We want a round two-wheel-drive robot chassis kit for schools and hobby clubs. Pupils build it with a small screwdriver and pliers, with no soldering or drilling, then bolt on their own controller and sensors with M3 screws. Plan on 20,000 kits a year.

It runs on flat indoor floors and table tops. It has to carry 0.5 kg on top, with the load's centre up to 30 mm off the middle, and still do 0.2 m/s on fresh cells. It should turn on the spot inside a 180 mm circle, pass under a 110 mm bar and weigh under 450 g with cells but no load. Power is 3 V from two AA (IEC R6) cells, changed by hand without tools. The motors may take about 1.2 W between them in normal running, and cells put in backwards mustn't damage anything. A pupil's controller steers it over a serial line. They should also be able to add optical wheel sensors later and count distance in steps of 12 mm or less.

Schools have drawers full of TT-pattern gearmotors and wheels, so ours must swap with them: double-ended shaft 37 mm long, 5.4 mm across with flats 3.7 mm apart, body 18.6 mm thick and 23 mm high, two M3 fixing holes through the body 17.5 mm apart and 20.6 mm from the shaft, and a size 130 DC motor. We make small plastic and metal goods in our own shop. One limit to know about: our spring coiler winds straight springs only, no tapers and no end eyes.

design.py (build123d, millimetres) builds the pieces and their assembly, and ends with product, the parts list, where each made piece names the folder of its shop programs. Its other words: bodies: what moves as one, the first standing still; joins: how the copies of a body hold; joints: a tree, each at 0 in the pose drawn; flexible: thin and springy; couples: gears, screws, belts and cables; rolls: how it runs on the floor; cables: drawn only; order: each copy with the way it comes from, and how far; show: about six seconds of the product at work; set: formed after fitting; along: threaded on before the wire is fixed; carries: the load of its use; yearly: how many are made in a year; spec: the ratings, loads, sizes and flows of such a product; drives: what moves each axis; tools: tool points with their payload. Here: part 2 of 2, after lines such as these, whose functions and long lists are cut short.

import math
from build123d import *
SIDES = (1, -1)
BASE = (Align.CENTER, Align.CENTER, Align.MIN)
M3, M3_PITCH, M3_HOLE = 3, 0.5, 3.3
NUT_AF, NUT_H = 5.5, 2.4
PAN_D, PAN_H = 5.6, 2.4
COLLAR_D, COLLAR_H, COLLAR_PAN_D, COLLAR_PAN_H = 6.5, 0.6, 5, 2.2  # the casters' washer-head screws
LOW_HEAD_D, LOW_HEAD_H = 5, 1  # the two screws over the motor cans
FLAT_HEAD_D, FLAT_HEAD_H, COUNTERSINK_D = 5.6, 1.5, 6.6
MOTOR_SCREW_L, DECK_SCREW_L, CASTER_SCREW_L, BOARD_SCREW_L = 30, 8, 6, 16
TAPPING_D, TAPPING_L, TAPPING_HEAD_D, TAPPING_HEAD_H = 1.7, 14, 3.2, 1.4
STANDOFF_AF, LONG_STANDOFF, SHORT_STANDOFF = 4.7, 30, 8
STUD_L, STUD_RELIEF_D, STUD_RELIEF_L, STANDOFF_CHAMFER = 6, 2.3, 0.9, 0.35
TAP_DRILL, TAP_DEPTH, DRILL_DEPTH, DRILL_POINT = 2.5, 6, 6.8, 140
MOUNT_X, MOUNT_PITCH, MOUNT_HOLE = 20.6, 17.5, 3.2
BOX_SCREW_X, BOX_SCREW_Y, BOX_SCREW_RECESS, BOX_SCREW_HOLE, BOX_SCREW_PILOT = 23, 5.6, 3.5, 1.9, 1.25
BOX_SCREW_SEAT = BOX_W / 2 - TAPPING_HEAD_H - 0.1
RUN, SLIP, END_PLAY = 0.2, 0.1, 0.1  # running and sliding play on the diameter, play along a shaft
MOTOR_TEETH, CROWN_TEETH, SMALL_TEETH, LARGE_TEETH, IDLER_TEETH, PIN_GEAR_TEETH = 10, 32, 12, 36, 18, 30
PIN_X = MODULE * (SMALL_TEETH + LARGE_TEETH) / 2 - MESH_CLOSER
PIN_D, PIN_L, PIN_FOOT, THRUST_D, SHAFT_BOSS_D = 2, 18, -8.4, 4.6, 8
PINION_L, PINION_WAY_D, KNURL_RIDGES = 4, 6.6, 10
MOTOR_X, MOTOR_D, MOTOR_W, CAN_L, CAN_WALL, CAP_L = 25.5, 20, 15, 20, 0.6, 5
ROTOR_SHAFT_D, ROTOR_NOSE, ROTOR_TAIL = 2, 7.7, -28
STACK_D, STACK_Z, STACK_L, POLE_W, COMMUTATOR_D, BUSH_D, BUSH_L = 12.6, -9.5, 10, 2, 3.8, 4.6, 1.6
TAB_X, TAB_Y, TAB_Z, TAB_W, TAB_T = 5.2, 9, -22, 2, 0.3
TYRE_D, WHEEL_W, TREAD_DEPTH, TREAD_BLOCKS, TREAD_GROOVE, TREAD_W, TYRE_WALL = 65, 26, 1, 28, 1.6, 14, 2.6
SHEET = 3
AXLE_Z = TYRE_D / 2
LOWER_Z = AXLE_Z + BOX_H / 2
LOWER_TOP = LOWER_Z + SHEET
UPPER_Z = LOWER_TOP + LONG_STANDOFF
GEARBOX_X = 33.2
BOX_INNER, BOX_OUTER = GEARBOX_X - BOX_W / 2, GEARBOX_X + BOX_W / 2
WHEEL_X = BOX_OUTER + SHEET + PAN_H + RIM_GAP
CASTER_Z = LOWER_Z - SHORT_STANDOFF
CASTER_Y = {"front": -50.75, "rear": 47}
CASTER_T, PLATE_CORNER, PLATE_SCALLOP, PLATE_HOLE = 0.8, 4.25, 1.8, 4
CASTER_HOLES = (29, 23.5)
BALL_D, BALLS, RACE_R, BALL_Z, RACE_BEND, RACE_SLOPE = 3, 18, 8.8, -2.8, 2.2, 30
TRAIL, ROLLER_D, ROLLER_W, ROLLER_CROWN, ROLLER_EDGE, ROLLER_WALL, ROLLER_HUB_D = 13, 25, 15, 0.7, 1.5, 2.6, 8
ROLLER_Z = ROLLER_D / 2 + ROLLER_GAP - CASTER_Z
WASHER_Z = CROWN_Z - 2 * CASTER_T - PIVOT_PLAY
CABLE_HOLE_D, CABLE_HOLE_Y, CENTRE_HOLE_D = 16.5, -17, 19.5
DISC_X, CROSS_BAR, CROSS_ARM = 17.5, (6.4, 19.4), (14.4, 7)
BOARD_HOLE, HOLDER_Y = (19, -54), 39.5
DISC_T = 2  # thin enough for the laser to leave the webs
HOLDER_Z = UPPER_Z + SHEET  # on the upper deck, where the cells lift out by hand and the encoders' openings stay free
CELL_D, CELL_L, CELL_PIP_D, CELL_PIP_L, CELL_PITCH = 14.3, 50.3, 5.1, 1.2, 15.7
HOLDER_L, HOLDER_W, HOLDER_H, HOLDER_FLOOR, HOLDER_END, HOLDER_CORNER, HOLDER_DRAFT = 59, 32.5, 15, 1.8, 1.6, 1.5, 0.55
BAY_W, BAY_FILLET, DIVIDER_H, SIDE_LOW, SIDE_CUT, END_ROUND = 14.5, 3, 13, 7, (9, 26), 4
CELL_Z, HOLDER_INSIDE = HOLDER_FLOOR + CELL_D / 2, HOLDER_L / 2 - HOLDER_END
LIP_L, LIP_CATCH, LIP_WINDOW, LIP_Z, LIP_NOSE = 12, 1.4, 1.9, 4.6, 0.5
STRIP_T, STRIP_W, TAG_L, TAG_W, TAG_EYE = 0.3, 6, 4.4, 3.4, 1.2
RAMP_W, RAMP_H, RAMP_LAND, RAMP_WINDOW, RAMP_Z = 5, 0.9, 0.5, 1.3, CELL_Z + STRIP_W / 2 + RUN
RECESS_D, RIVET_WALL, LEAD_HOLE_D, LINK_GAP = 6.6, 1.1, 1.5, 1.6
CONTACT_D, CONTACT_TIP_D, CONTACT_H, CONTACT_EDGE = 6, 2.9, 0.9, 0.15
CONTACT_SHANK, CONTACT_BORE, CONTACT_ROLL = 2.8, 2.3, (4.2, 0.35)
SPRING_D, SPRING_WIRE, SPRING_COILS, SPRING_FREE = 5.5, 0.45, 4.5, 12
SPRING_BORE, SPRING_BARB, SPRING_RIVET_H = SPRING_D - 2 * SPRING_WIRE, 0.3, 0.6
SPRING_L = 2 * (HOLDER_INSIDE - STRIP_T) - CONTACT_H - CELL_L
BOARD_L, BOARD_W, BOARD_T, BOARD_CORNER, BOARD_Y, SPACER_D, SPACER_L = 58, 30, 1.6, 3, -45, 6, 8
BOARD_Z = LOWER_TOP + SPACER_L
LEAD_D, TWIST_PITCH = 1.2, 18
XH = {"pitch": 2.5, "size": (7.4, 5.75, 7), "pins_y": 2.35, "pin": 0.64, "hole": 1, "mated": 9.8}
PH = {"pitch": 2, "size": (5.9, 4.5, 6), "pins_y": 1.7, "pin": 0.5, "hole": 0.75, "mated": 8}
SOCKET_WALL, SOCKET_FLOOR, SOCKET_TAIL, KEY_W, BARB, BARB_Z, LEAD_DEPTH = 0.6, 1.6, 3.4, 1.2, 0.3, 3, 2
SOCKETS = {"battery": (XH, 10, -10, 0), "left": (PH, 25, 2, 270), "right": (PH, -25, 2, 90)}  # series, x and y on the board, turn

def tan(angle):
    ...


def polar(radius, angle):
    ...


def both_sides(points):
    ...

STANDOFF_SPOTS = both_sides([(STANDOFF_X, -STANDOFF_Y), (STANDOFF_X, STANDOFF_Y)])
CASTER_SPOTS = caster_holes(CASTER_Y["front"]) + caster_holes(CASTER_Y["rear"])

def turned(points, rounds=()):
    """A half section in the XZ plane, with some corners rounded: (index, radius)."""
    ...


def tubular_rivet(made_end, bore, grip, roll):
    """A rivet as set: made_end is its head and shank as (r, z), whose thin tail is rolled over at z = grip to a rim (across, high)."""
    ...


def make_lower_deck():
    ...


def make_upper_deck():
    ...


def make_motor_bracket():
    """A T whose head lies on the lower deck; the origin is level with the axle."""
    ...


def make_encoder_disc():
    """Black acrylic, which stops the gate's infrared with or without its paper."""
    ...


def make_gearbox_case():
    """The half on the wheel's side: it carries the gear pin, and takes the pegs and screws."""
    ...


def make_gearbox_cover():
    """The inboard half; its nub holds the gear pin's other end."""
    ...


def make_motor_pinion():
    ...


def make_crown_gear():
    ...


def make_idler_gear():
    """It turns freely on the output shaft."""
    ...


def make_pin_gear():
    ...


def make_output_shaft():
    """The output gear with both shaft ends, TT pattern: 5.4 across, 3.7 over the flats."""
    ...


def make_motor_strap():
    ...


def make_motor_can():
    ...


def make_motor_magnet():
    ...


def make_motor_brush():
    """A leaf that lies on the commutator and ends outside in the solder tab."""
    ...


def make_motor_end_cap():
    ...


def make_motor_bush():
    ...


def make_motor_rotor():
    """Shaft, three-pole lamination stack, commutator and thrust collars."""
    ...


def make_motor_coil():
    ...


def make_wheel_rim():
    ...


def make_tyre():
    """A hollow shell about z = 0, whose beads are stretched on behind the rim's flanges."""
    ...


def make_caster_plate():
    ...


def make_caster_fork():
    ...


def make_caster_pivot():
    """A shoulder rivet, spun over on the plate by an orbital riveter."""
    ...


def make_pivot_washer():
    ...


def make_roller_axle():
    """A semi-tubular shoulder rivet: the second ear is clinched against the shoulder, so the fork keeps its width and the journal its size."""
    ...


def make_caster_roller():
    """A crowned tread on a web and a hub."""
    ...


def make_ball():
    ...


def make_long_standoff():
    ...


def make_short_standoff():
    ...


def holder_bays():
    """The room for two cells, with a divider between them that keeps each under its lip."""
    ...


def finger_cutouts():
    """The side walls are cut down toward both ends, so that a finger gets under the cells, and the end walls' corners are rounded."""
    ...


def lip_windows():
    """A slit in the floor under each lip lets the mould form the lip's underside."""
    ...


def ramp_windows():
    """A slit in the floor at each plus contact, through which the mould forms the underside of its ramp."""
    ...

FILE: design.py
def end_holes(end, reach):
    """Through one end wall (1 is the rear) and on to y = reach: two rivet holes with their recesses, and in front the leads' holes."""
    wall = Plane((0, end * HOLDER_INSIDE, CELL_Z), x_dir=(1, 0, 0), z_dir=(0, end, 0))
    with BuildPart(mode=Mode.PRIVATE) as holes:
        with BuildSketch(wall.offset(-RUN)):
            with Locations(*both_sides([(CELL_PITCH / 2, 0)])):
                Circle((CONTACT_SHANK + SLIP) / 2)
            if end < 0:
                with Locations(*both_sides([(CELL_PITCH / 2 - TAG_L, 0)])):
                    Circle(LEAD_HOLE_D / 2)
        extrude(amount=reach - HOLDER_INSIDE + RUN)
        with BuildSketch(wall.offset(RIVET_WALL)):
            with Locations(*both_sides([(CELL_PITCH / 2, 0)])):
                Circle(RECESS_D / 2)
        extrude(amount=reach - HOLDER_INSIDE - RIVET_WALL)
    return holes.part


def make_battery_holder():
    wall, tip = (CELL_PITCH + BAY_W) / 2 + 0.2, (CELL_PITCH + CELL_D) / 2 - LIP_CATCH
    with BuildPart() as holder:
        with BuildSketch(Plane.XY.offset(HOLDER_H)):
            RectangleRounded(HOLDER_W, HOLDER_L + 2 * (HOLDER_H - CELL_Z) * tan(HOLDER_DRAFT), HOLDER_CORNER)
        extrude(amount=-HOLDER_H, taper=HOLDER_DRAFT)
        add(holder_bays(), mode=Mode.SUBTRACT)
        add(finger_cutouts(), mode=Mode.SUBTRACT)
        # lips on the side walls, which the cells click past
        with BuildSketch(Plane.XZ):
            for s in SIDES:
                Polygon(*[(s * x, CELL_Z + z) for x, z in ((wall, 1), (wall, HOLDER_H - CELL_Z), (tip, LIP_Z + LIP_NOSE), (tip, 1))][::s], align=None)
        extrude(amount=LIP_L / 2, both=True)
        add(lip_windows(), mode=Mode.SUBTRACT)
        # a ramp over each plus contact leads the cell's pip past the strip's edge and onto the cone
        for s in SIDES:
            with BuildSketch(Plane.YZ.offset(s * CELL_PITCH / 2)):
                ramp = [(RUN, RAMP_Z), (RUN, HOLDER_H), (SLIP, HOLDER_H), (-RAMP_H, RAMP_Z + RAMP_LAND), (-RAMP_H, RAMP_Z)]
                Polygon(*[(s * (HOLDER_INSIDE + y), z) for y, z in ramp][::s], align=None)
            extrude(amount=RAMP_W / 2, both=True)
            add(end_holes(s, HOLDER_L), mode=Mode.SUBTRACT)
        add(ramp_windows(), mode=Mode.SUBTRACT)
        with Locations(*[(s * CELL_PITCH / 2, 0, HOLDER_FLOOR) for s in SIDES]):
            CounterSinkHole(M3_HOLE / 2, COUNTERSINK_D / 2, counter_sink_angle=90)
    return holder.part


def contact_head():
    """The plus contact's coned head as (r, z); z = 0 is its underside."""
    return [(0, -CONTACT_H), (CONTACT_TIP_D / 2, -CONTACT_H), (CONTACT_D / 2, -CONTACT_EDGE), (CONTACT_D / 2, 0), (CONTACT_SHANK / 2, 0)]


def make_contact_rivet():
    """A tubular rivet through strip and wall; its 0.25 wall rolls over under a force that the PP bears."""
    return tubular_rivet(contact_head(), CONTACT_BORE, STRIP_T + RIVET_WALL, CONTACT_ROLL)


def spring_rivet_head():
    """A coned head on a neck that fills a spring's end coil, as (r, z); z = 0 is the neck's underside."""
    neck, rim, top = SPRING_BORE / 2, SPRING_BORE / 2 + SPRING_BARB, -SPRING_WIRE - SPRING_RIVET_H
    return [(0, top), (neck - SLIP, top), (rim, -SPRING_WIRE - CONTACT_EDGE), (rim, -SPRING_WIRE), (neck, -SPRING_WIRE), (neck, 0), (CONTACT_SHANK / 2, 0)]


def make_spring_rivet():
    """A tubular rivet whose head reaches over the crest of the end coil's wire, and clinches it onto the strip."""
    return tubular_rivet(spring_rivet_head(), CONTACT_BORE, STRIP_T + RIVET_WALL, CONTACT_ROLL)


def make_series_link():
    with BuildPart() as link:
        with BuildSketch():
            SlotCenterToCenter(CELL_PITCH, STRIP_W)
            with Locations(*both_sides([(CELL_PITCH / 2, 0)])):
                Circle(CONTACT_SHANK / 2 + 0.05, mode=Mode.SUBTRACT)
        extrude(amount=STRIP_T)
    return link.part


def tag_corners():
    """The solder tag's outline as (x, y, corner radius): an eye for the rivet and a tail for the lead."""
    eye, tail = STRIP_W / 2, TAG_W / 2
    half = [(-eye, eye, eye - 0.1), (eye / 2, eye, 2), (eye + 0.3, tail, 1), (TAG_L + tail, tail, tail - 0.1)]
    return [*[(x, -y, r) for x, y, r in half], *half[::-1]]


def make_solder_tag():
    with BuildPart() as tag:
        with BuildSketch() as plan:
            Polygon(*[(x, y) for x, y, _ in tag_corners()], align=None)
            for x, y, radius in tag_corners():
                fillet(plan.vertices().sort_by_distance((x, y))[0], radius)
            Circle(CONTACT_SHANK / 2 + 0.05, mode=Mode.SUBTRACT)
            with Locations((TAG_L, 0)):
                Circle(TAG_EYE / 2, mode=Mode.SUBTRACT)
        extrude(amount=STRIP_T)
    return tag.part


def make_contact_spring():
    """Its end coil is wound on behind the rivet's head before the rivet is set; the head's rim lies between that coil and the next."""
    with BuildPart() as spring:
        Cylinder(SPRING_D / 2, SPRING_L, align=BASE)
        Hole(SPRING_BORE / 2)
        with Locations((0, 0, SPRING_WIRE)):
            Cylinder(SPRING_BORE / 2 + SPRING_BARB, SPRING_RIVET_H, align=BASE, mode=Mode.SUBTRACT)
    return spring.part


def make_cell():
    with BuildPart() as cell:
        Cylinder(CELL_D / 2, CELL_L - CELL_PIP_L, align=BASE)
        chamfer(cell.edges().filter_by(GeomType.CIRCLE), 0.4)
        Cylinder(CELL_PIP_D / 2, CELL_L, align=BASE)
    return cell.part


# ---------------------------------------------------------------- driver board

def make_driver_board():
    with BuildPart() as board:
        with BuildSketch():
            RectangleRounded(BOARD_L, BOARD_W, BOARD_CORNER)
            with Locations(*both_sides([(BOARD_HOLE[0], BOARD_HOLE[1] - BOARD_Y)])):
                Circle(MOUNT_HOLE / 2, mode=Mode.SUBTRACT)
            for series, x, y, turn in SOCKETS.values():
                with Locations(Pos(x, y) * Rot(0, 0, turn)), GridLocations(series["pitch"], 1, 2, 1):
                    Circle(series["hole"] / 2, mode=Mode.SUBTRACT)
        extrude(amount=BOARD_T)
    return board.part


def make_board_spacer():
    with BuildPart() as spacer:
        Cylinder(SPACER_D / 2, SPACER_L, align=BASE)
        Hole(MOUNT_HOLE / 2)
    return spacer.part


def make_socket(series):
    """A top-entry header, with its origin on the board between its pins; one wall is slotted for the plug's key, and both ends have a window for its barbs."""
    (length, width, height), pin = series["size"], series["pin"]
    with BuildPart() as socket:
        with Locations((0, series["pins_y"] - width / 2)):
            Box(length, width, height, align=BASE)
            with Locations((0, 0, SOCKET_FLOOR)):
                Box(length - 2 * SOCKET_WALL, width - 2 * SOCKET_WALL, height, align=BASE, mode=Mode.SUBTRACT)
            with Locations((0, width / 2, SOCKET_FLOOR)):
                Box(KEY_W + RUN, width, height, align=BASE, mode=Mode.SUBTRACT)
            with Locations((0, 0, BARB_Z)):
                Box(length + 1, KEY_W + RUN, KEY_W + SLIP, mode=Mode.SUBTRACT)
        with Locations((0, 0, -SOCKET_TAIL)), GridLocations(series["pitch"], 1, 2, 1):
            Box(pin, pin, SOCKET_TAIL + height - 1.5, align=BASE)
    return socket.part


def make_plug(series):
    """The housing with its two crimp contacts, as it sits in the socket."""
    (length, width, height), pin, top = series["size"], series["pin"], series["mated"]
    nose, middle = length / 2 - SOCKET_WALL - SLIP / 2, series["pins_y"] - width / 2
    with BuildPart() as plug:
        with Locations((0, middle, SOCKET_FLOOR)):
            Box(2 * nose, width - 2 * SOCKET_WALL - SLIP, top - SOCKET_FLOOR, align=BASE)
            chamfer(plug.edges().group_by(Axis.Z)[0], 0.3)
            with Locations((0, width / 4, 0)):
                Box(KEY_W, width / 2, top - SOCKET_FLOOR, align=BASE)
        with Locations((0, middle, top - 1)):
            Box(length, width, 1, align=BASE)
        with BuildSketch(Plane.XZ.offset(-middle)):
            with Locations((0, BARB_Z)):
                half = [(nose, -KEY_W / 2), (nose + SLIP / 2 + BARB, KEY_W / 4), (nose, KEY_W / 2)]
                Polygon(*half, *[(-x, z) for x, z in half[::-1]], align=None)
        extrude(amount=KEY_W / 2, both=True)
        with GridLocations(series["pitch"], 1, 2, 1):
            Box(pin, pin, height - 1, align=BASE, mode=Mode.SUBTRACT)
            with Locations((0, 0, top - LEAD_DEPTH)):
                Cylinder((LEAD_D + RUN) / 2, LEAD_DEPTH, align=BASE, mode=Mode.SUBTRACT)
    return plug.part


# ---------------------------------------------------------------- standard parts

def screw(diameter, length, head, rounds=()):
    """A cross-recess screw; head is its half section from the shank to the rim of its top."""
    top, tip = head[-1][1], 0.12 * diameter
    with BuildPart() as part:
        revolve(turned([*head, (0, top), (0, -length), (diameter / 2 - tip, -length), (diameter / 2, tip - length)], rounds), Axis.Z)
        for plane in (Plane.XZ, Plane.YZ):
            with BuildSketch(plane):
                Polygon((-diameter / 2, top), (-diameter / 8, top - 0.45 * diameter), (diameter / 8, top - 0.45 * diameter), (diameter / 2, top), align=None)
            extrude(amount=diameter / 9, both=True, mode=Mode.SUBTRACT)
    return part.part


def make_pan_screw(length, diameter=M3, head_d=PAN_D, head_h=PAN_H):
    return screw(diameter, length, [(diameter / 2, 0), (head_d / 2, 0), (head_d / 2, head_h)], [(2, head_h * 0.55)])


def make_collar_screw():
    head = [(M3 / 2, 0), (COLLAR_D / 2, 0), (COLLAR_D / 2, COLLAR_H), (COLLAR_PAN_D / 2, COLLAR_H), (COLLAR_PAN_D / 2, COLLAR_PAN_H)]
    return screw(M3, CASTER_SCREW_L, head, [(2, COLLAR_H / 2), (4, 0.9)])


def make_flat_screw():
    return screw(M3, DECK_SCREW_L, [(M3 / 2, -FLAT_HEAD_H), (FLAT_HEAD_D / 2, -RUN), (FLAT_HEAD_D / 2, 0)])


def make_nut():
    corner = NUT_AF / math.sqrt(3) + 0.05
    with BuildPart() as nut:
        with BuildSketch():
            RegularPolygon(NUT_AF / 2, 6, major_radius=False)
        extrude(amount=NUT_H)
        half = [(M3 / 2, 0), (NUT_AF / 2 - 0.1, 0), (corner, 0.35)]
        revolve(turned([*half, *[(r, NUT_H - z) for r, z in half[::-1]]]), Axis.Z, mode=Mode.INTERSECT)
    return nut.part


def make_gear_pin():
    with BuildPart() as pin:
        Cylinder(PIN_D / 2, PIN_L, align=BASE)
        chamfer(pin.edges().filter_by(GeomType.CIRCLE), 0.2)
    return pin.part


# ---------------------------------------------------------------- places

def frame(origin, z_dir, x_dir):
    return Plane(origin=origin, x_dir=x_dir, z_dir=z_dir).location


FLIP = Rot(180, 0, 0)
GEARBOXES = [frame((s * GEARBOX_X, 0, AXLE_Z), (-s, 0, 0), (0, 1, 0)) for s in SIDES]
MOTORS = [box * frame((MOTOR_X, 0, 0), (-1, 0, 0), (0, -1, 0)) for box in GEARBOXES]
WHEELS = [frame((s * WHEEL_X, 0, AXLE_Z), (s, 0, 0), (0, 1, 0)) for s in SIDES]
CASTERS = [Pos(0, y, CASTER_Z) for y in CASTER_Y.values()]
FORKS = [caster * Rot(0, 0, 90) for caster in CASTERS]
ROLLERS = [fork * Pos(TRAIL, 0, ROLLER_Z) * Rot(90, 0, 0) for fork in FORKS]
BOLTS = [(s, AXLE_Z + e * MOUNT_PITCH / 2) for s in SIDES for e in SIDES]
HOLDER = Pos(0, HOLDER_Y, HOLDER_Z)
# the contacts on the end walls' inner faces, Z pointing into the holder and X toward its divider: at the leads' end, then at the link's
PLUS, MINUS = ([HOLDER * frame((s * e * CELL_PITCH / 2, e * HOLDER_INSIDE, CELL_Z), (0, -e, 0), (-s * e, 0, 0)) for e in (-1, 1)] for s in SIDES)
PLUGS = {name: Pos(x, BOARD_Y + y, BOARD_Z + BOARD_T) * Rot(0, 0, turn) for name, (_, x, y, turn) in SOCKETS.items()}

if __name__ == "__main__":
    bracket, disc, case, cover, strap = make_motor_bracket(), make_encoder_disc(), make_gearbox_case(), make_gearbox_cover(), make_motor_strap()
    pinion, crown, idler = make_motor_pinion(), make_crown_gear(), make_idler_gear()
    pin_gear, output, gear_pin = make_pin_gear(), make_output_shaft(), make_gear_pin()
    can, cap, magnet, brush, bush = make_motor_can(), make_motor_end_cap(), make_motor_magnet(), make_motor_brush(), make_motor_bush()
    rotor, coil, rim, tyre = make_motor_rotor(), make_motor_coil(), make_wheel_rim(), make_tyre()
    plate, fork, pivot, washer = make_caster_plate(), make_caster_fork(), make_caster_pivot(), make_pivot_washer()
    axle, roller, ball = make_roller_axle(), make_caster_roller(), make_ball()
    long_standoff, short_standoff, spacer = make_long_standoff(), make_short_standoff(), make_board_spacer()
    rivet, spring_rivet, tag, spring, cell = make_contact_rivet(), make_spring_rivet(), make_solder_tag(), make_contact_spring(), make_cell()
    battery_socket, battery_plug, motor_socket, motor_plug = make_socket(XH), make_plug(XH), make_socket(PH), make_plug(PH)
    motor_screw, deck_screw, board_screw = map(make_pan_screw, (MOTOR_SCREW_L, DECK_SCREW_L, BOARD_SCREW_L))
    low_screw = make_pan_screw(DECK_SCREW_L, M3, LOW_HEAD_D, LOW_HEAD_H)
    box_screw = make_pan_screw(TAPPING_L, TAPPING_D, TAPPING_HEAD_D, TAPPING_HEAD_H)
    caster_screw, flat_screw, nut = make_collar_screw(), make_flat_screw(), make_nut()

    assembly = Compound(children=[
        Pos(0, 0, LOWER_Z) * make_lower_deck(),  # Lower deck-1
        Pos(0, 0, UPPER_Z) * make_upper_deck(),  # Upper deck-1
        *[Pos(x, y, LOWER_TOP) * long_standoff for x, y in STANDOFF_SPOTS],  # Long standoff
        *[Pos(x, y, CASTER_Z) * short_standoff for x, y in CASTER_SPOTS],  # Short standoff
        *[frame((s * x, MOUNT_X, AXLE_Z), (s, 0, 0), (0, s, 0)) * bracket for s in SIDES for x in (BOX_INNER - SHEET, BOX_OUTER)],  # Motor bracket
        *[at * FLIP * case for at in GEARBOXES],  # Gearbox case
        *[at * cover for at in GEARBOXES],  # Gearbox cover
        *[at * Pos(BOX_SCREW_X, s * BOX_SCREW_Y, BOX_SCREW_SEAT) * box_screw for at in GEARBOXES for s in SIDES],  # Gearbox screw
        *[at * Pos(PIN_X, 0, PIN_FOOT) * gear_pin for at in GEARBOXES],  # Gear pin
        *[at * Pos(PIN_X, 0, 0) * crown for at in GEARBOXES],  # Crown gear
        *[at * idler for at in GEARBOXES],  # Idler gear
        *[at * Pos(PIN_X, 0, 0) * pin_gear for at in GEARBOXES],  # Pin gear
        *[at * output for at in GEARBOXES],  # Output shaft
        *[at * strap for at in GEARBOXES],  # Motor strap
        *[at * Pos(0, 0, GEARBOX_X - DISC_X - DISC_T / 2) * disc for at in GEARBOXES],  # Encoder disc
        *[at * Pos(0, 0, ROTOR_NOSE - PINION_L) * pinion for at in MOTORS],  # Motor pinion
        *[at * can for at in MOTORS],  # Motor can
        *[at * cap for at in MOTORS],  # Motor end cap
        *[at * Rot(0, 0, turn) * magnet for at in MOTORS for turn in (0, 180)],  # Motor magnet
        *[at * Pos(0, 0, z) * bush for at in MOTORS for z in (-CAN_WALL, -CAN_L - CAP_L + 1.2 - BUSH_L)],  # Motor bush
        *[at * turn * brush for at in MOTORS for turn in (Pos(), Pos(0, 0, 2 * TAB_Z) * Rot(0, 180, 0))],  # Motor brush
        *[at * rotor for at in MOTORS],  # Motor rotor
        *[at * Rot(0, 0, 120 * k) * coil for at in MOTORS for k in range(3)],  # Motor coil
        *[at * rim for at in WHEELS],  # Wheel rim
        *[at * Pos(0, 0, WHEEL_W / 2) * tyre for at in WHEELS],  # Tyre
        *[at * plate for at in CASTERS],  # Caster plate
        *[at * pivot for at in CASTERS],  # Caster pivot
        *[at * Pos(0, 0, WASHER_Z) * washer for at in CASTERS],  # Pivot washer
        *[at * fork for at in FORKS],  # Caster fork
        *[at * Rot(0, 0, 360 * k / BALLS) * Pos(RACE_R, 0, BALL_Z) * ball for at in FORKS for k in range(BALLS)],  # Ball
        *[at * axle for at in ROLLERS],  # Roller axle
        *[at * roller for at in ROLLERS],  # Caster roller
        HOLDER * make_battery_holder(),  # Battery holder-1
        *[at * tag for at in (PLUS[0], MINUS[0])],  # Solder tag
        PLUS[1] * Pos(CELL_PITCH / 2, 0, 0) * make_series_link(),  # Series link-1
        *[at * Pos(0, 0, STRIP_T) * FLIP * rivet for at in PLUS],  # Contact rivet
        *[at * Pos(0, 0, STRIP_T) * spring for at in MINUS],  # Contact spring
        *[at * Pos(0, 0, STRIP_T) * FLIP * spring_rivet for at in MINUS],  # Spring rivet
        *[at * Pos(0, 0, STRIP_T + SPRING_L) * cell for at in MINUS],  # Cell
        Pos(0, BOARD_Y, BOARD_Z) * make_driver_board(),  # Driver board-1
        PLUGS["battery"] * battery_socket,  # Battery socket-1
        PLUGS["battery"] * battery_plug,  # Battery plug-1
        *[PLUGS[side] * motor_socket for side in ("left", "right")],  # Motor socket
        *[PLUGS[side] * motor_plug for side in ("left", "right")],  # Motor plug
        *[Pos(x, y, LOWER_TOP) * spacer for x, y in both_sides([BOARD_HOLE])],  # Board spacer
        *[Pos(x, y, BOARD_Z + BOARD_T) * board_screw for x, y in both_sides([BOARD_HOLE])],  # Board screw
        *[frame((s * (BOX_OUTER + SHEET), MOUNT_X, z), (s, 0, 0), (0, 1, 0)) * motor_screw for s, z in BOLTS],  # Motor screw
        *[Pos(x, y, LOWER_Z) * FLIP * deck_screw for x, y in STANDOFF_SPOTS[:2]],  # Deck screw
        *[Pos(x, y, LOWER_Z) * FLIP * low_screw for x, y in STANDOFF_SPOTS[2:]],  # Low-head screw
        *[Pos(x, y, CASTER_Z - CASTER_T) * FLIP * caster_screw for x, y in CASTER_SPOTS],  # Caster screw
        *[HOLDER * Pos(s * CELL_PITCH / 2, 0, HOLDER_FLOOR - (COUNTERSINK_D - M3) / 2 + FLAT_HEAD_H) * flat_screw for s in SIDES],  # Holder screw
        *[Pos(x, y, LOWER_TOP) * nut for x, y in CASTER_SPOTS],  # Nut
        *[frame((s * (BOX_INNER - SHEET), MOUNT_X, z), (-s, 0, 0), (0, 1, 0)) * nut for s, z in BOLTS],  # Nut
        *[Pos(s * CELL_PITCH / 2, HOLDER_Y, UPPER_Z) * FLIP * nut for s in SIDES],  # Nut
        *[Pos(x, y, LOWER_Z) * FLIP * nut for x, y in both_sides([BOARD_HOLE])],  # Nut
        *[Pos(x, y, UPPER_Z + SHEET) * nut for x, y in STANDOFF_SPOTS],  # Nut
    ])


# ---------------------------------------------------------------- product

def copies(piece, *numbers):
    return [f"{piece}-{n}" for n in numbers]


def share(piece, unit, count):
    """The copies of a piece that belong to the first or second of two like units."""
    return copies(piece, *range((unit - 1) * count + 1, unit * count + 1))


def spot(place, *point):
    return list((place * Pos(*point)).position)


def put(names, way, travel):
    return {"put": names, "from": way, "travel": travel}


def male_m3(top, tip):
    return {"male": True, "d": M3, "pitch": M3_PITCH, "from": [0, 0, top], "to": [0, 0, tip]}


def standoff_threads(length):
    return [male_m3(length + STUD_RELIEF_L, length + STUD_L), {"male": False, "d": M3, "pitch": M3_PITCH, "from": [0, 0, 0], "to": [0, 0, TAP_DEPTH]}]


UP, DOWN, REAR, FRONT, ACROSS = [0, 0, 1], [0, 0, -1], [0, 1, 0], [0, -1, 0], [1, 0, 0]
DRIVES = [(1, "left", 1), (2, "right", -1)]
SWIVELS = [(1, "front"), (2, "rear")]
bodies, joints, couples, joins, order = {"chassis": ["Lower deck-1"]}, [], [], [], []

for n, side, s in DRIVES:
    wheel, pin_wheel, idle, face, armature = (f"{side} {name}" for name in ("wheel", "pin gear", "idler gear", "crown gear", "rotor"))
    bodies |= {wheel: [f"Output shaft-{n}", f"Wheel rim-{n}", f"Tyre-{n}", f"Encoder disc-{n}"], pin_wheel: [f"Pin gear-{n}"], idle: [f"Idler gear-{n}"],
               face: [f"Crown gear-{n}"], armature: [f"Motor rotor-{n}", f"Motor pinion-{n}", *share("Motor coil", n, 3)]}
    joints += [{"name": name, "type": "hinge", "on": "chassis", "moves": name, "at": [s * GEARBOX_X, y, AXLE_Z], "axis": axis}
               for name, y, axis in ((wheel, 0, ACROSS), (pin_wheel, PIN_X, ACROSS), (idle, 0, ACROSS), (face, PIN_X, ACROSS), (armature, MOTOR_X, REAR))]
    couples += [{"follows": pin_wheel, "drive": wheel, "ratio": -LARGE_TEETH / SMALL_TEETH, "between": [f"Pin gear-{n}", f"Output shaft-{n}"]},
                {"follows": idle, "drive": pin_wheel, "ratio": -PIN_GEAR_TEETH / IDLER_TEETH, "between": [f"Idler gear-{n}", f"Pin gear-{n}"]},
                {"follows": face, "drive": idle, "ratio": -LARGE_TEETH / SMALL_TEETH, "between": [f"Crown gear-{n}", f"Idler gear-{n}"]},
                {"follows": armature, "drive": face, "ratio": -s * CROWN_TEETH / MOTOR_TEETH, "between": [f"Motor pinion-{n}", f"Crown gear-{n}"]}]
    joins += [[f"Motor pinion-{n}", f"Motor rotor-{n}", "press"],
              [f"Motor strap-{n}", f"Gearbox case-{n}", "snap"], [f"Motor strap-{n}", f"Gearbox cover-{n}", "snap"],
              [f"Encoder disc-{n}", f"Output shaft-{n}", "press"], [f"Wheel rim-{n}", f"Output shaft-{n}", "press"],
              [f"Tyre-{n}", f"Wheel rim-{n}", "press"]]  # the tyre is stretched over a flange and grips by its own tension
    inboard = [-s, 0, 0]
    motor = [f"Motor can-{n}", f"Motor end cap-{n}", f"Motor rotor-{n}", *share("Motor coil", n, 3), *share("Motor magnet", n, 2),
             *share("Motor bush", n, 2), *share("Motor brush", n, 2)]
    order += [{"group": f"{side} motor", "steps": [{"put": motor}, put([f"Motor pinion-{n}"], FRONT, 8)]},
              {"group": f"{side} gearmotor", "steps": [
                  {"put": [f"Gearbox case-{n}"]},
                  *[put([name], inboard, 32) for name in (f"Gear pin-{n}", f"Crown gear-{n}", f"@{side} motor", f"Idler gear-{n}", f"Pin gear-{n}",
                                                          f"Output shaft-{n}", f"Gearbox cover-{n}")],
                  put(share("Gearbox screw", n, 2), inboard, 18), put([f"Motor strap-{n}"], REAR, 30), put([f"Encoder disc-{n}"], inboard, 8)]},
              {"group": f"{side} tyred wheel", "steps": [{"put": [f"Wheel rim-{n}"]}, put([f"Tyre-{n}"], [s, 0, 0], 30)]}]

for n, end in SWIVELS:
    bodies |= {f"{end} fork": [f"Caster fork-{n}", f"Roller axle-{n}", *share("Ball", n, BALLS)], f"{end} roller": [f"Caster roller-{n}"]}
    joints += [{"name": f"{end} swivel", "type": "hinge", "on": "chassis", "moves": f"{end} fork", "at": spot(CASTERS[n - 1], 0, 0, BALL_Z), "axis": UP},
               {"name": f"{end} roller", "type": "hinge", "on": f"{end} fork", "moves": f"{end} roller", "at": spot(ROLLERS[n - 1], 0, 0, 0), "axis": ACROSS}]
    joins += [[f"Caster pivot-{n}", f"Caster plate-{n}", "stake"], [f"Roller axle-{n}", f"Caster fork-{n}", "stake"]]
    order += [{"group": f"{end} caster", "steps": [
        {"put": [f"Caster pivot-{n}"]}, put([f"Pivot washer-{n}"], UP, 10), put([f"Caster fork-{n}"], UP, 35),
        put(share("Ball", n, BALLS)[::2], UP, 8), put(share("Ball", n, BALLS)[1::2], UP, 8),
        put([f"Caster plate-{n}"], UP, 10), put([f"Caster roller-{n}"], DOWN, 25), put([f"Roller axle-{n}"], [-1, 0, 0], 28)]}]

joins += [["Contact rivet-1", "Solder tag-1", "stake"], ["Contact rivet-2", "Series link-1", "stake"],
          ["Spring rivet-1", "Solder tag-2", "stake"], ["Spring rivet-2", "Series link-1", "stake"]]
for n in (1, 2):
    joins += [[f"Contact rivet-{n}", "Battery holder-1", "stake"], [f"Spring rivet-{n}", "Battery holder-1", "stake"],
              [f"Spring rivet-{n}", f"Contact spring-{n}", "stake"], [f"Cell-{n}", "Battery holder-1", "snap"]]
    wound_on = put([f"Contact spring-{n}"], (REAR, FRONT)[n - 1], 2) | {"lead": SPRING_WIRE, "at": spot(MINUS[n - 1], 0, 0, 0)}
    order += [{"group": f"minus contact {n}", "steps": [{"put": [f"Spring rivet-{n}"]}, wound_on]}]
for socket, plug in (("Battery socket-1", "Battery plug-1"), ("Motor socket-1", "Motor plug-1"), ("Motor socket-2", "Motor plug-2")):
    joins += [[socket, "Driver board-1", "solder"], [plug, socket, "snap"]]
# holder and motors come with their leads soldered on and their plugs crimped; the plugs pass through the decks' round holes
order += [
    {"group": "holder", "steps": [
        {"put": ["Battery holder-1"]}, put(copies("Solder tag", 1, 2), REAR, 5), {"put": ["Series link-1"], "path": [[0, -RAMP_H - SLIP, 0], [0, 0, HOLDER_H]]},
        put(["@minus contact 1", "Contact rivet-1"], REAR, 8), put(["@minus contact 2", "Contact rivet-2"], FRONT, 8)]},
    {"group": "top", "steps": [
        {"put": ["Upper deck-1"]}, put(["@holder"], UP, 10), put(copies("Holder screw", 1, 2), UP, 25), put(copies("Nut", 13, 14), DOWN, 8)]},
    {"group": "board", "steps": [{"put": ["Driver board-1"]}, put(["Battery socket-1", *copies("Motor socket", 1, 2)], UP, 15)]},
    {"put": ["Lower deck-1"]},
    put(share("Long standoff", 1, 4), UP, 10), put([*copies("Deck screw", 1, 2), *copies("Low-head screw", 1, 2)], DOWN, 12),
    put(share("Short standoff", 1, 8), DOWN, 10), put(share("Nut", 1, 8), UP, 8),
    put(copies("Board spacer", 1, 2), UP, 10), put(["@board"], UP, 10), put(copies("Board screw", 1, 2), UP, 20), put(copies("Nut", 15, 16), DOWN, 8),
    put(["@left gearmotor", "@right gearmotor"], DOWN, 30), put(share("Motor bracket", 1, 4), UP, 35),
    put(copies("Motor screw", 1, 2), ACROSS, 35), put(copies("Nut", 9, 10), [-1, 0, 0], 7),
    put(copies("Motor screw", 3, 4), [-1, 0, 0], 35), put(copies("Nut", 11, 12), ACROSS, 7),
    put(["@front caster", "@rear caster"], DOWN, 20), put(share("Caster screw", 1, 8), DOWN, 35),
    put(["@left tyred wheel"], ACROSS, 15), put(["@right tyred wheel"], [-1, 0, 0], 15),
    put(copies("Motor plug", 1, 2), UP, 12), put(["@top"], UP, 12), put(copies("Nut", 17, 18, 19, 20), UP, 8),
    {"put": ["Battery plug-1"], "path": [[0, 0, 6.5], [0, -20, 0]]}, put(copies("Cell", 1, 2), UP, 20)]


def lead(finish, *stations):
    through = [["chassis", [round(v, 2) for v in at], [round(v, 3) for v in Vector(way).normalized()]] for at, way in stations]
    return {"d": LEAD_D, "finish": finish, "through": through}


def plugged(name, pole):
    """Where a lead comes down to one pole of a plug (1 is plus), and where it ends in its crimp."""
    series = SOCKETS[name][0]
    return [(spot(PLUGS[name], -pole * series["pitch"] / 2, 0, series["mated"] + z), DOWN) for z in (0.5, -LEAD_DEPTH)]

def twisted(route, pole):
    """One lead of a pair that is twisted about the route."""
    turns = round(route.length / TWIST_PITCH) + 0.5
    steps = round(4 * turns)

    def at(t):
        level = route.tangent_at(t).cross(Vector(UP)).normalized()
        out, up = polar(pole * (LEAD_D / 2 + 0.1), 2 * math.pi * turns * t)
        return route.position_at(t) + level * out + level.cross(route.tangent_at(t)) * up

    return [(at(k / steps), at(min(k + 0.01, steps) / steps) - at(max(k - 0.01, 0) / steps)) for k in range(steps + 1)]


# Motor rail: 3 V from two AA cells in series, 0.4 A running, 1.2 A with both motors stalled and 1.7 A as both reverse; leads 0.2 mm2.
#   Holder's plus tag - red lead - J1 (JST XH, 3 A) - 1.5 A resettable fuse - two MOSFETs back to back - bridges; J1 - black lead - minus tag.
#   The slide switch works that pair's gates and so cuts both drives; the pair also blocks cells that are put in backward.
#   Left motor: MOSFET bridge A - J2 (JST PH, 2 A) - red and black leads - its two tabs. Right motor: bridge B - J3 - likewise.
# Logic rail: 5 V, 0.1 A, from a step-up converter that works down to 0.9 V, where a reversal on half-used cells leaves about 1.2 V.
#   It feeds the ATtiny1614, the bridges' gates and three keyed sockets for what the buyer adds: J5 serial commands from a receiver or
#   controller, J6 the two optical gates of the encoder discs, J7 two line, bumper or distance sensors.
#   J4 programs the chip by a pin of its own; the motors stand braked meanwhile, and no current flows back to the motor rail or the cells.
# There are no brakes or fans.
LOOP_R, LOOP_Z, PAIR_Z, UNDER_Z = 15, UPPER_Z - 10, UPPER_Z - 4.5, LOWER_Z - 2
TAG_Y, TAG_Z, PLUG_X, PLUG_Y = HOLDER_Y - HOLDER_INSIDE, HOLDER_Z + CELL_Z, *spot(PLUGS["battery"], 0, 0, 0)[:2]
# the holder's pair goes down the centre hole and keeps its spare length in a loop between the decks, which takes any pull off the tags
BATTERY_ROUTE = Spline((0, 2.5, TAG_Z - 3), (0, -1.5, UPPER_Z + 1), (-LOOP_R / 2, -LOOP_R / 2, LOOP_Z + 3), (-LOOP_R - 2, 3, LOOP_Z + 1), (-3, LOOP_R, LOOP_Z),
                       (PLUG_X, 3, LOOP_Z), (PLUG_X, CABLE_HOLE_Y - 5, PAIR_Z - 1), (PLUG_X, PLUG_Y + 9, PAIR_Z), tangents=((0, -1, -1), FRONT), tangent_scalars=(1, 1))
cables = []
for pole, colour in ((1, "red plastic"), (-1, "black plastic")):
    eye = -pole * (CELL_PITCH / 2 - TAG_L)
    cables.append(lead(colour, ((eye, TAG_Y, TAG_Z), FRONT), ((eye, TAG_Y - HOLDER_END, TAG_Z), FRONT), *twisted(BATTERY_ROUTE, pole), *plugged("battery", pole)))
    # the motor leads run in over the rear caster's plate, forward between the encoder discs, and up the cable hole
    for n, side, s in DRIVES:
        tab_x, tab_y, apart = GEARBOX_X - TAB_Y - 0.6, MOTOR_X - TAB_Z, pole * (LEAD_D / 2 + 0.1)
        lane, (plug_x, plug_y, _) = s * (LEAD_D + 0.3 + apart), spot(PLUGS[side], 0, 0, 0)
        rise = [] if pole > 0 else [((s * (tab_x - 2.5), tab_y - apart, AXLE_Z + 2), UP)]
        cables.append(lead(colour, ((s * tab_x, tab_y, AXLE_Z + pole * TAB_X), (-s, 0, 1)), *rise, ((s * CASTER_HOLES[0] / 2, tab_y - apart, UNDER_Z - 1), (-s, 0, 0)),
                           ((lane, tab_y - 14, UNDER_Z), FRONT), ((lane, CABLE_HOLE_Y + 6, UNDER_Z), FRONT), ((lane, CABLE_HOLE_Y, LOWER_TOP + 1), UP),
                           ((plug_x / 2, CABLE_HOLE_Y - 6 + apart, BOARD_Z + 7), (s, -0.6, 0.6)), ((plug_x + s * apart, plug_y + 7, PAIR_Z - 2), FRONT),
                           *plugged(side, pole)))

PAPER = "#f2b47c plastic"  # clear acrylic under its tan protective paper, as sold; the cut edges are bare
YELLOW, GEAR_WHITE = "#f6dc1e plastic", "white plastic"
MOTOR = "DC motor size 130, 3 to 6 V, 0.75 A stalled at 3 V"

product = {
    "name": "Round two-deck 2WD robot chassis",
    "yearly": 20000,
    "pieces": {
        "Lower deck": {"folder": "lower_deck", "material": "acrylic", "finish": PAPER},
        "Upper deck": {"folder": "upper_deck", "material": "acrylic", "finish": PAPER},
        "Motor bracket": {"folder": "motor_bracket", "material": "acrylic", "finish": PAPER},
        "Encoder disc": {"folder": "encoder_disc", "material": "acrylic", "finish": PAPER, "inside": "black plastic"},  # opaque black sheet under its paper
        "Long standoff": {"folder": "long_standoff", "material": "brass C360", "finish": "brass", "threads": standoff_threads(LONG_STANDOFF)},
        "Short standoff": {"folder": "short_standoff", "material": "brass C360", "finish": "brass", "threads": standoff_threads(SHORT_STANDOFF)},
        "Gearbox case": {"folder": "gearbox_case", "material": "ABS", "finish": YELLOW},
        "Gearbox cover": {"folder": "gearbox_cover", "material": "ABS", "finish": YELLOW},
        "Motor pinion": {"folder": "motor_pinion", "material": "acetal (POM)", "finish": GEAR_WHITE},
        "Crown gear": {"folder": "crown_gear", "material": "PA6", "finish": GEAR_WHITE},
        "Idler gear": {"folder": "idler_gear", "material": "acetal (POM)", "finish": GEAR_WHITE},
        "Pin gear": {"folder": "pin_gear", "material": "acetal (POM)", "finish": GEAR_WHITE},
        "Output shaft": {"folder": "output_shaft", "material": "PA6", "finish": GEAR_WHITE},
        "Motor strap": {"folder": "motor_strap", "material": "TPU", "finish": "clear", "flexible": True},
        "Wheel rim": {"folder": "wheel_rim", "material": "ABS", "finish": YELLOW},
        "Tyre": {"folder": "tyre", "material": "rubber NR", "finish": "black rubber"},
        "Caster plate": {"folder": "caster_plate", "material": "steel DC01", "finish": "zinc steel"},
        "Caster fork": {"folder": "caster_fork", "material": "steel DC01", "finish": "zinc steel"},
        "Caster pivot": {"folder": "caster_pivot", "material": "cold-heading steel C10C", "finish": "zinc steel", "set": True},
        "Pivot washer": {"folder": "pivot_washer", "material": "steel DC01", "finish": "zinc steel"},
        "Roller axle": {"folder": "roller_axle", "material": "cold-heading steel C10C", "finish": "zinc steel", "set": True},
        "Caster roller": {"folder": "caster_roller", "material": "PP", "finish": "white plastic"},
        "Battery holder": {"folder": "battery_holder", "material": "PP", "finish": "black plastic"},
        "Contact rivet": {"folder": "contact_rivet", "material": "brass C260", "finish": "nickel", "set": True},
        "Spring rivet": {"folder": "spring_rivet", "material": "brass C260", "finish": "nickel", "set": True},
        "Series link": {"folder": "series_link", "material": "brass C260", "finish": "nickel"},
        "Solder tag": {"folder": "solder_tag", "material": "brass C260", "finish": "nickel"},
        "Contact spring": {"folder": "contact_spring", "material": "spring steel", "finish": "nickel"},
        "Driver board": {"folder": "driver_board", "material": "FR4", "finish": "red plastic"},
        "Motor can": {"bought": MOTOR, "material": "steel", "finish": "zinc steel", "grams": 6.4},
        "Motor end cap": {"bought": MOTOR, "material": "PA6", "finish": "#f4f0e0 plastic", "grams": 0.8},
        "Motor magnet": {"bought": MOTOR, "material": "ferrite", "finish": "dark grey paint", "grams": 2},
        "Motor bush": {"bought": MOTOR, "material": "sintered bronze", "finish": "bronze", "grams": 0.15},
        "Motor brush": {"bought": MOTOR, "material": "phosphor bronze", "finish": "copper", "grams": 0.06},
        "Motor rotor": {"bought": MOTOR, "material": "steel", "finish": "steel", "grams": 4.8},
        "Motor coil": {"bought": MOTOR, "material": "copper", "finish": "copper", "grams": 0.6},
        "Gear pin": {"bought": f"ISO2338 {PIN_D}x{PIN_L}"},
        "Ball": {"bought": f"BALL {BALL_D}"},
        "Cell": {"bought": "CELL AA", "grams": 23},  # the buyer's
        "Battery socket": {"bought": "connector header JST B2B-XH-A, 2 poles, 3 A", "material": "PA6", "finish": "white plastic", "grams": 0.25},
        "Battery plug": {"bought": "connector plug JST XHP-2 with crimp contacts, 3 A", "material": "PA6", "finish": "white plastic", "grams": 0.25},
        "Motor socket": {"bought": "connector header JST B2B-PH-K, 2 poles, 2 A", "material": "PA6", "finish": "white plastic", "grams": 0.15},
        "Motor plug": {"bought": "connector plug JST PHR-2 with crimp contacts, 2 A", "material": "PA6", "finish": "white plastic", "grams": 0.15},
        "Board spacer": {"bought": f"nylon spacer M3, {SPACER_D} x {SPACER_L}", "material": "PA6", "finish": "white plastic", "grams": 0.2},
        "Gearbox screw": {"bought": f"TAPPING {TAPPING_D}x{TAPPING_L}"},
        "Motor screw": {"bought": f"ISO7045 M3x{MOTOR_SCREW_L}"},  # with a nylon locking patch, since liquid locker crazes acrylic
        "Deck screw": {"bought": f"ISO7045 M3x{DECK_SCREW_L}"},
        "Caster screw": {"bought": f"washer-head cross-recess screw M3x{CASTER_SCREW_L}", "material": "steel", "finish": "zinc steel", "grams": 0.65,
                         "threads": [male_m3(0, -CASTER_SCREW_L)]},
        "Board screw": {"bought": f"ISO7045 M3x{BOARD_SCREW_L}"},
        "Low-head screw": {"bought": f"wafer-head cross-recess screw M3x{DECK_SCREW_L}", "material": "steel", "finish": "zinc steel", "grams": 0.5,
                           "threads": [male_m3(0, -DECK_SCREW_L)]},
        "Holder screw": {"bought": f"countersunk cross-recess screw ISO 7046 M3x{DECK_SCREW_L}", "material": "steel", "finish": "zinc steel", "grams": 0.5,
                         "threads": [male_m3(-FLAT_HEAD_H, -DECK_SCREW_L)]},
        "Nut": {"bought": "ISO4032 M3"},
    },
    "bodies": bodies,
    "joints": joints,
    "couples": couples,
    "joins": joins,
    # at the wheel on the holder's 3 V: 90 rpm and 0.04 N m stalled; the same gearmotor gives 200 rpm and 0.08 N m on 6 V.
    # These are the gearmotor's figures: the board's drop leaves about 0.03 N m at a stall
    "drives": [{"joint": f"{side} wheel", "by": [f"Motor can-{n}", f"Motor rotor-{n}"], "rated": 0.02, "peak": 0.04, "speed": 540, "brake": False}
               for n, side, _ in DRIVES],
    "tools": [{"on": "Upper deck-1", "at": [0, 0, UPPER_Z + SHEET], "payload_kg": 0.5}],
    "carries": [{"on": ["Upper deck-1"], "newtons": 5}],
    "rolls": {"along": FRONT, "wheels": [*[[f"{side} wheel", f"Tyre-{n}"] for n, side, _ in DRIVES],
                                         *[[f"{end} roller", f"Caster roller-{n}"] for n, end in SWIVELS]]},
    "cables": cables,
    "order": order,
    "show": [{"move": {"roll": 220}, "seconds": 2},
             {"move": {"roll": 180, "front swivel": 180, "rear swivel": -180}, "seconds": 0.8},
             {"move": {"roll": -40}, "seconds": 2},
             {"move": {"roll": 0, "front swivel": 360, "rear swivel": -360}, "seconds": 1}],
    # the chassis is 80 high to its upper deck, and the cells stand 16 above that
    "spec": {"size": [150, 140, 96], "grams": 385, "volts": 3, "watts": 1.2},
}
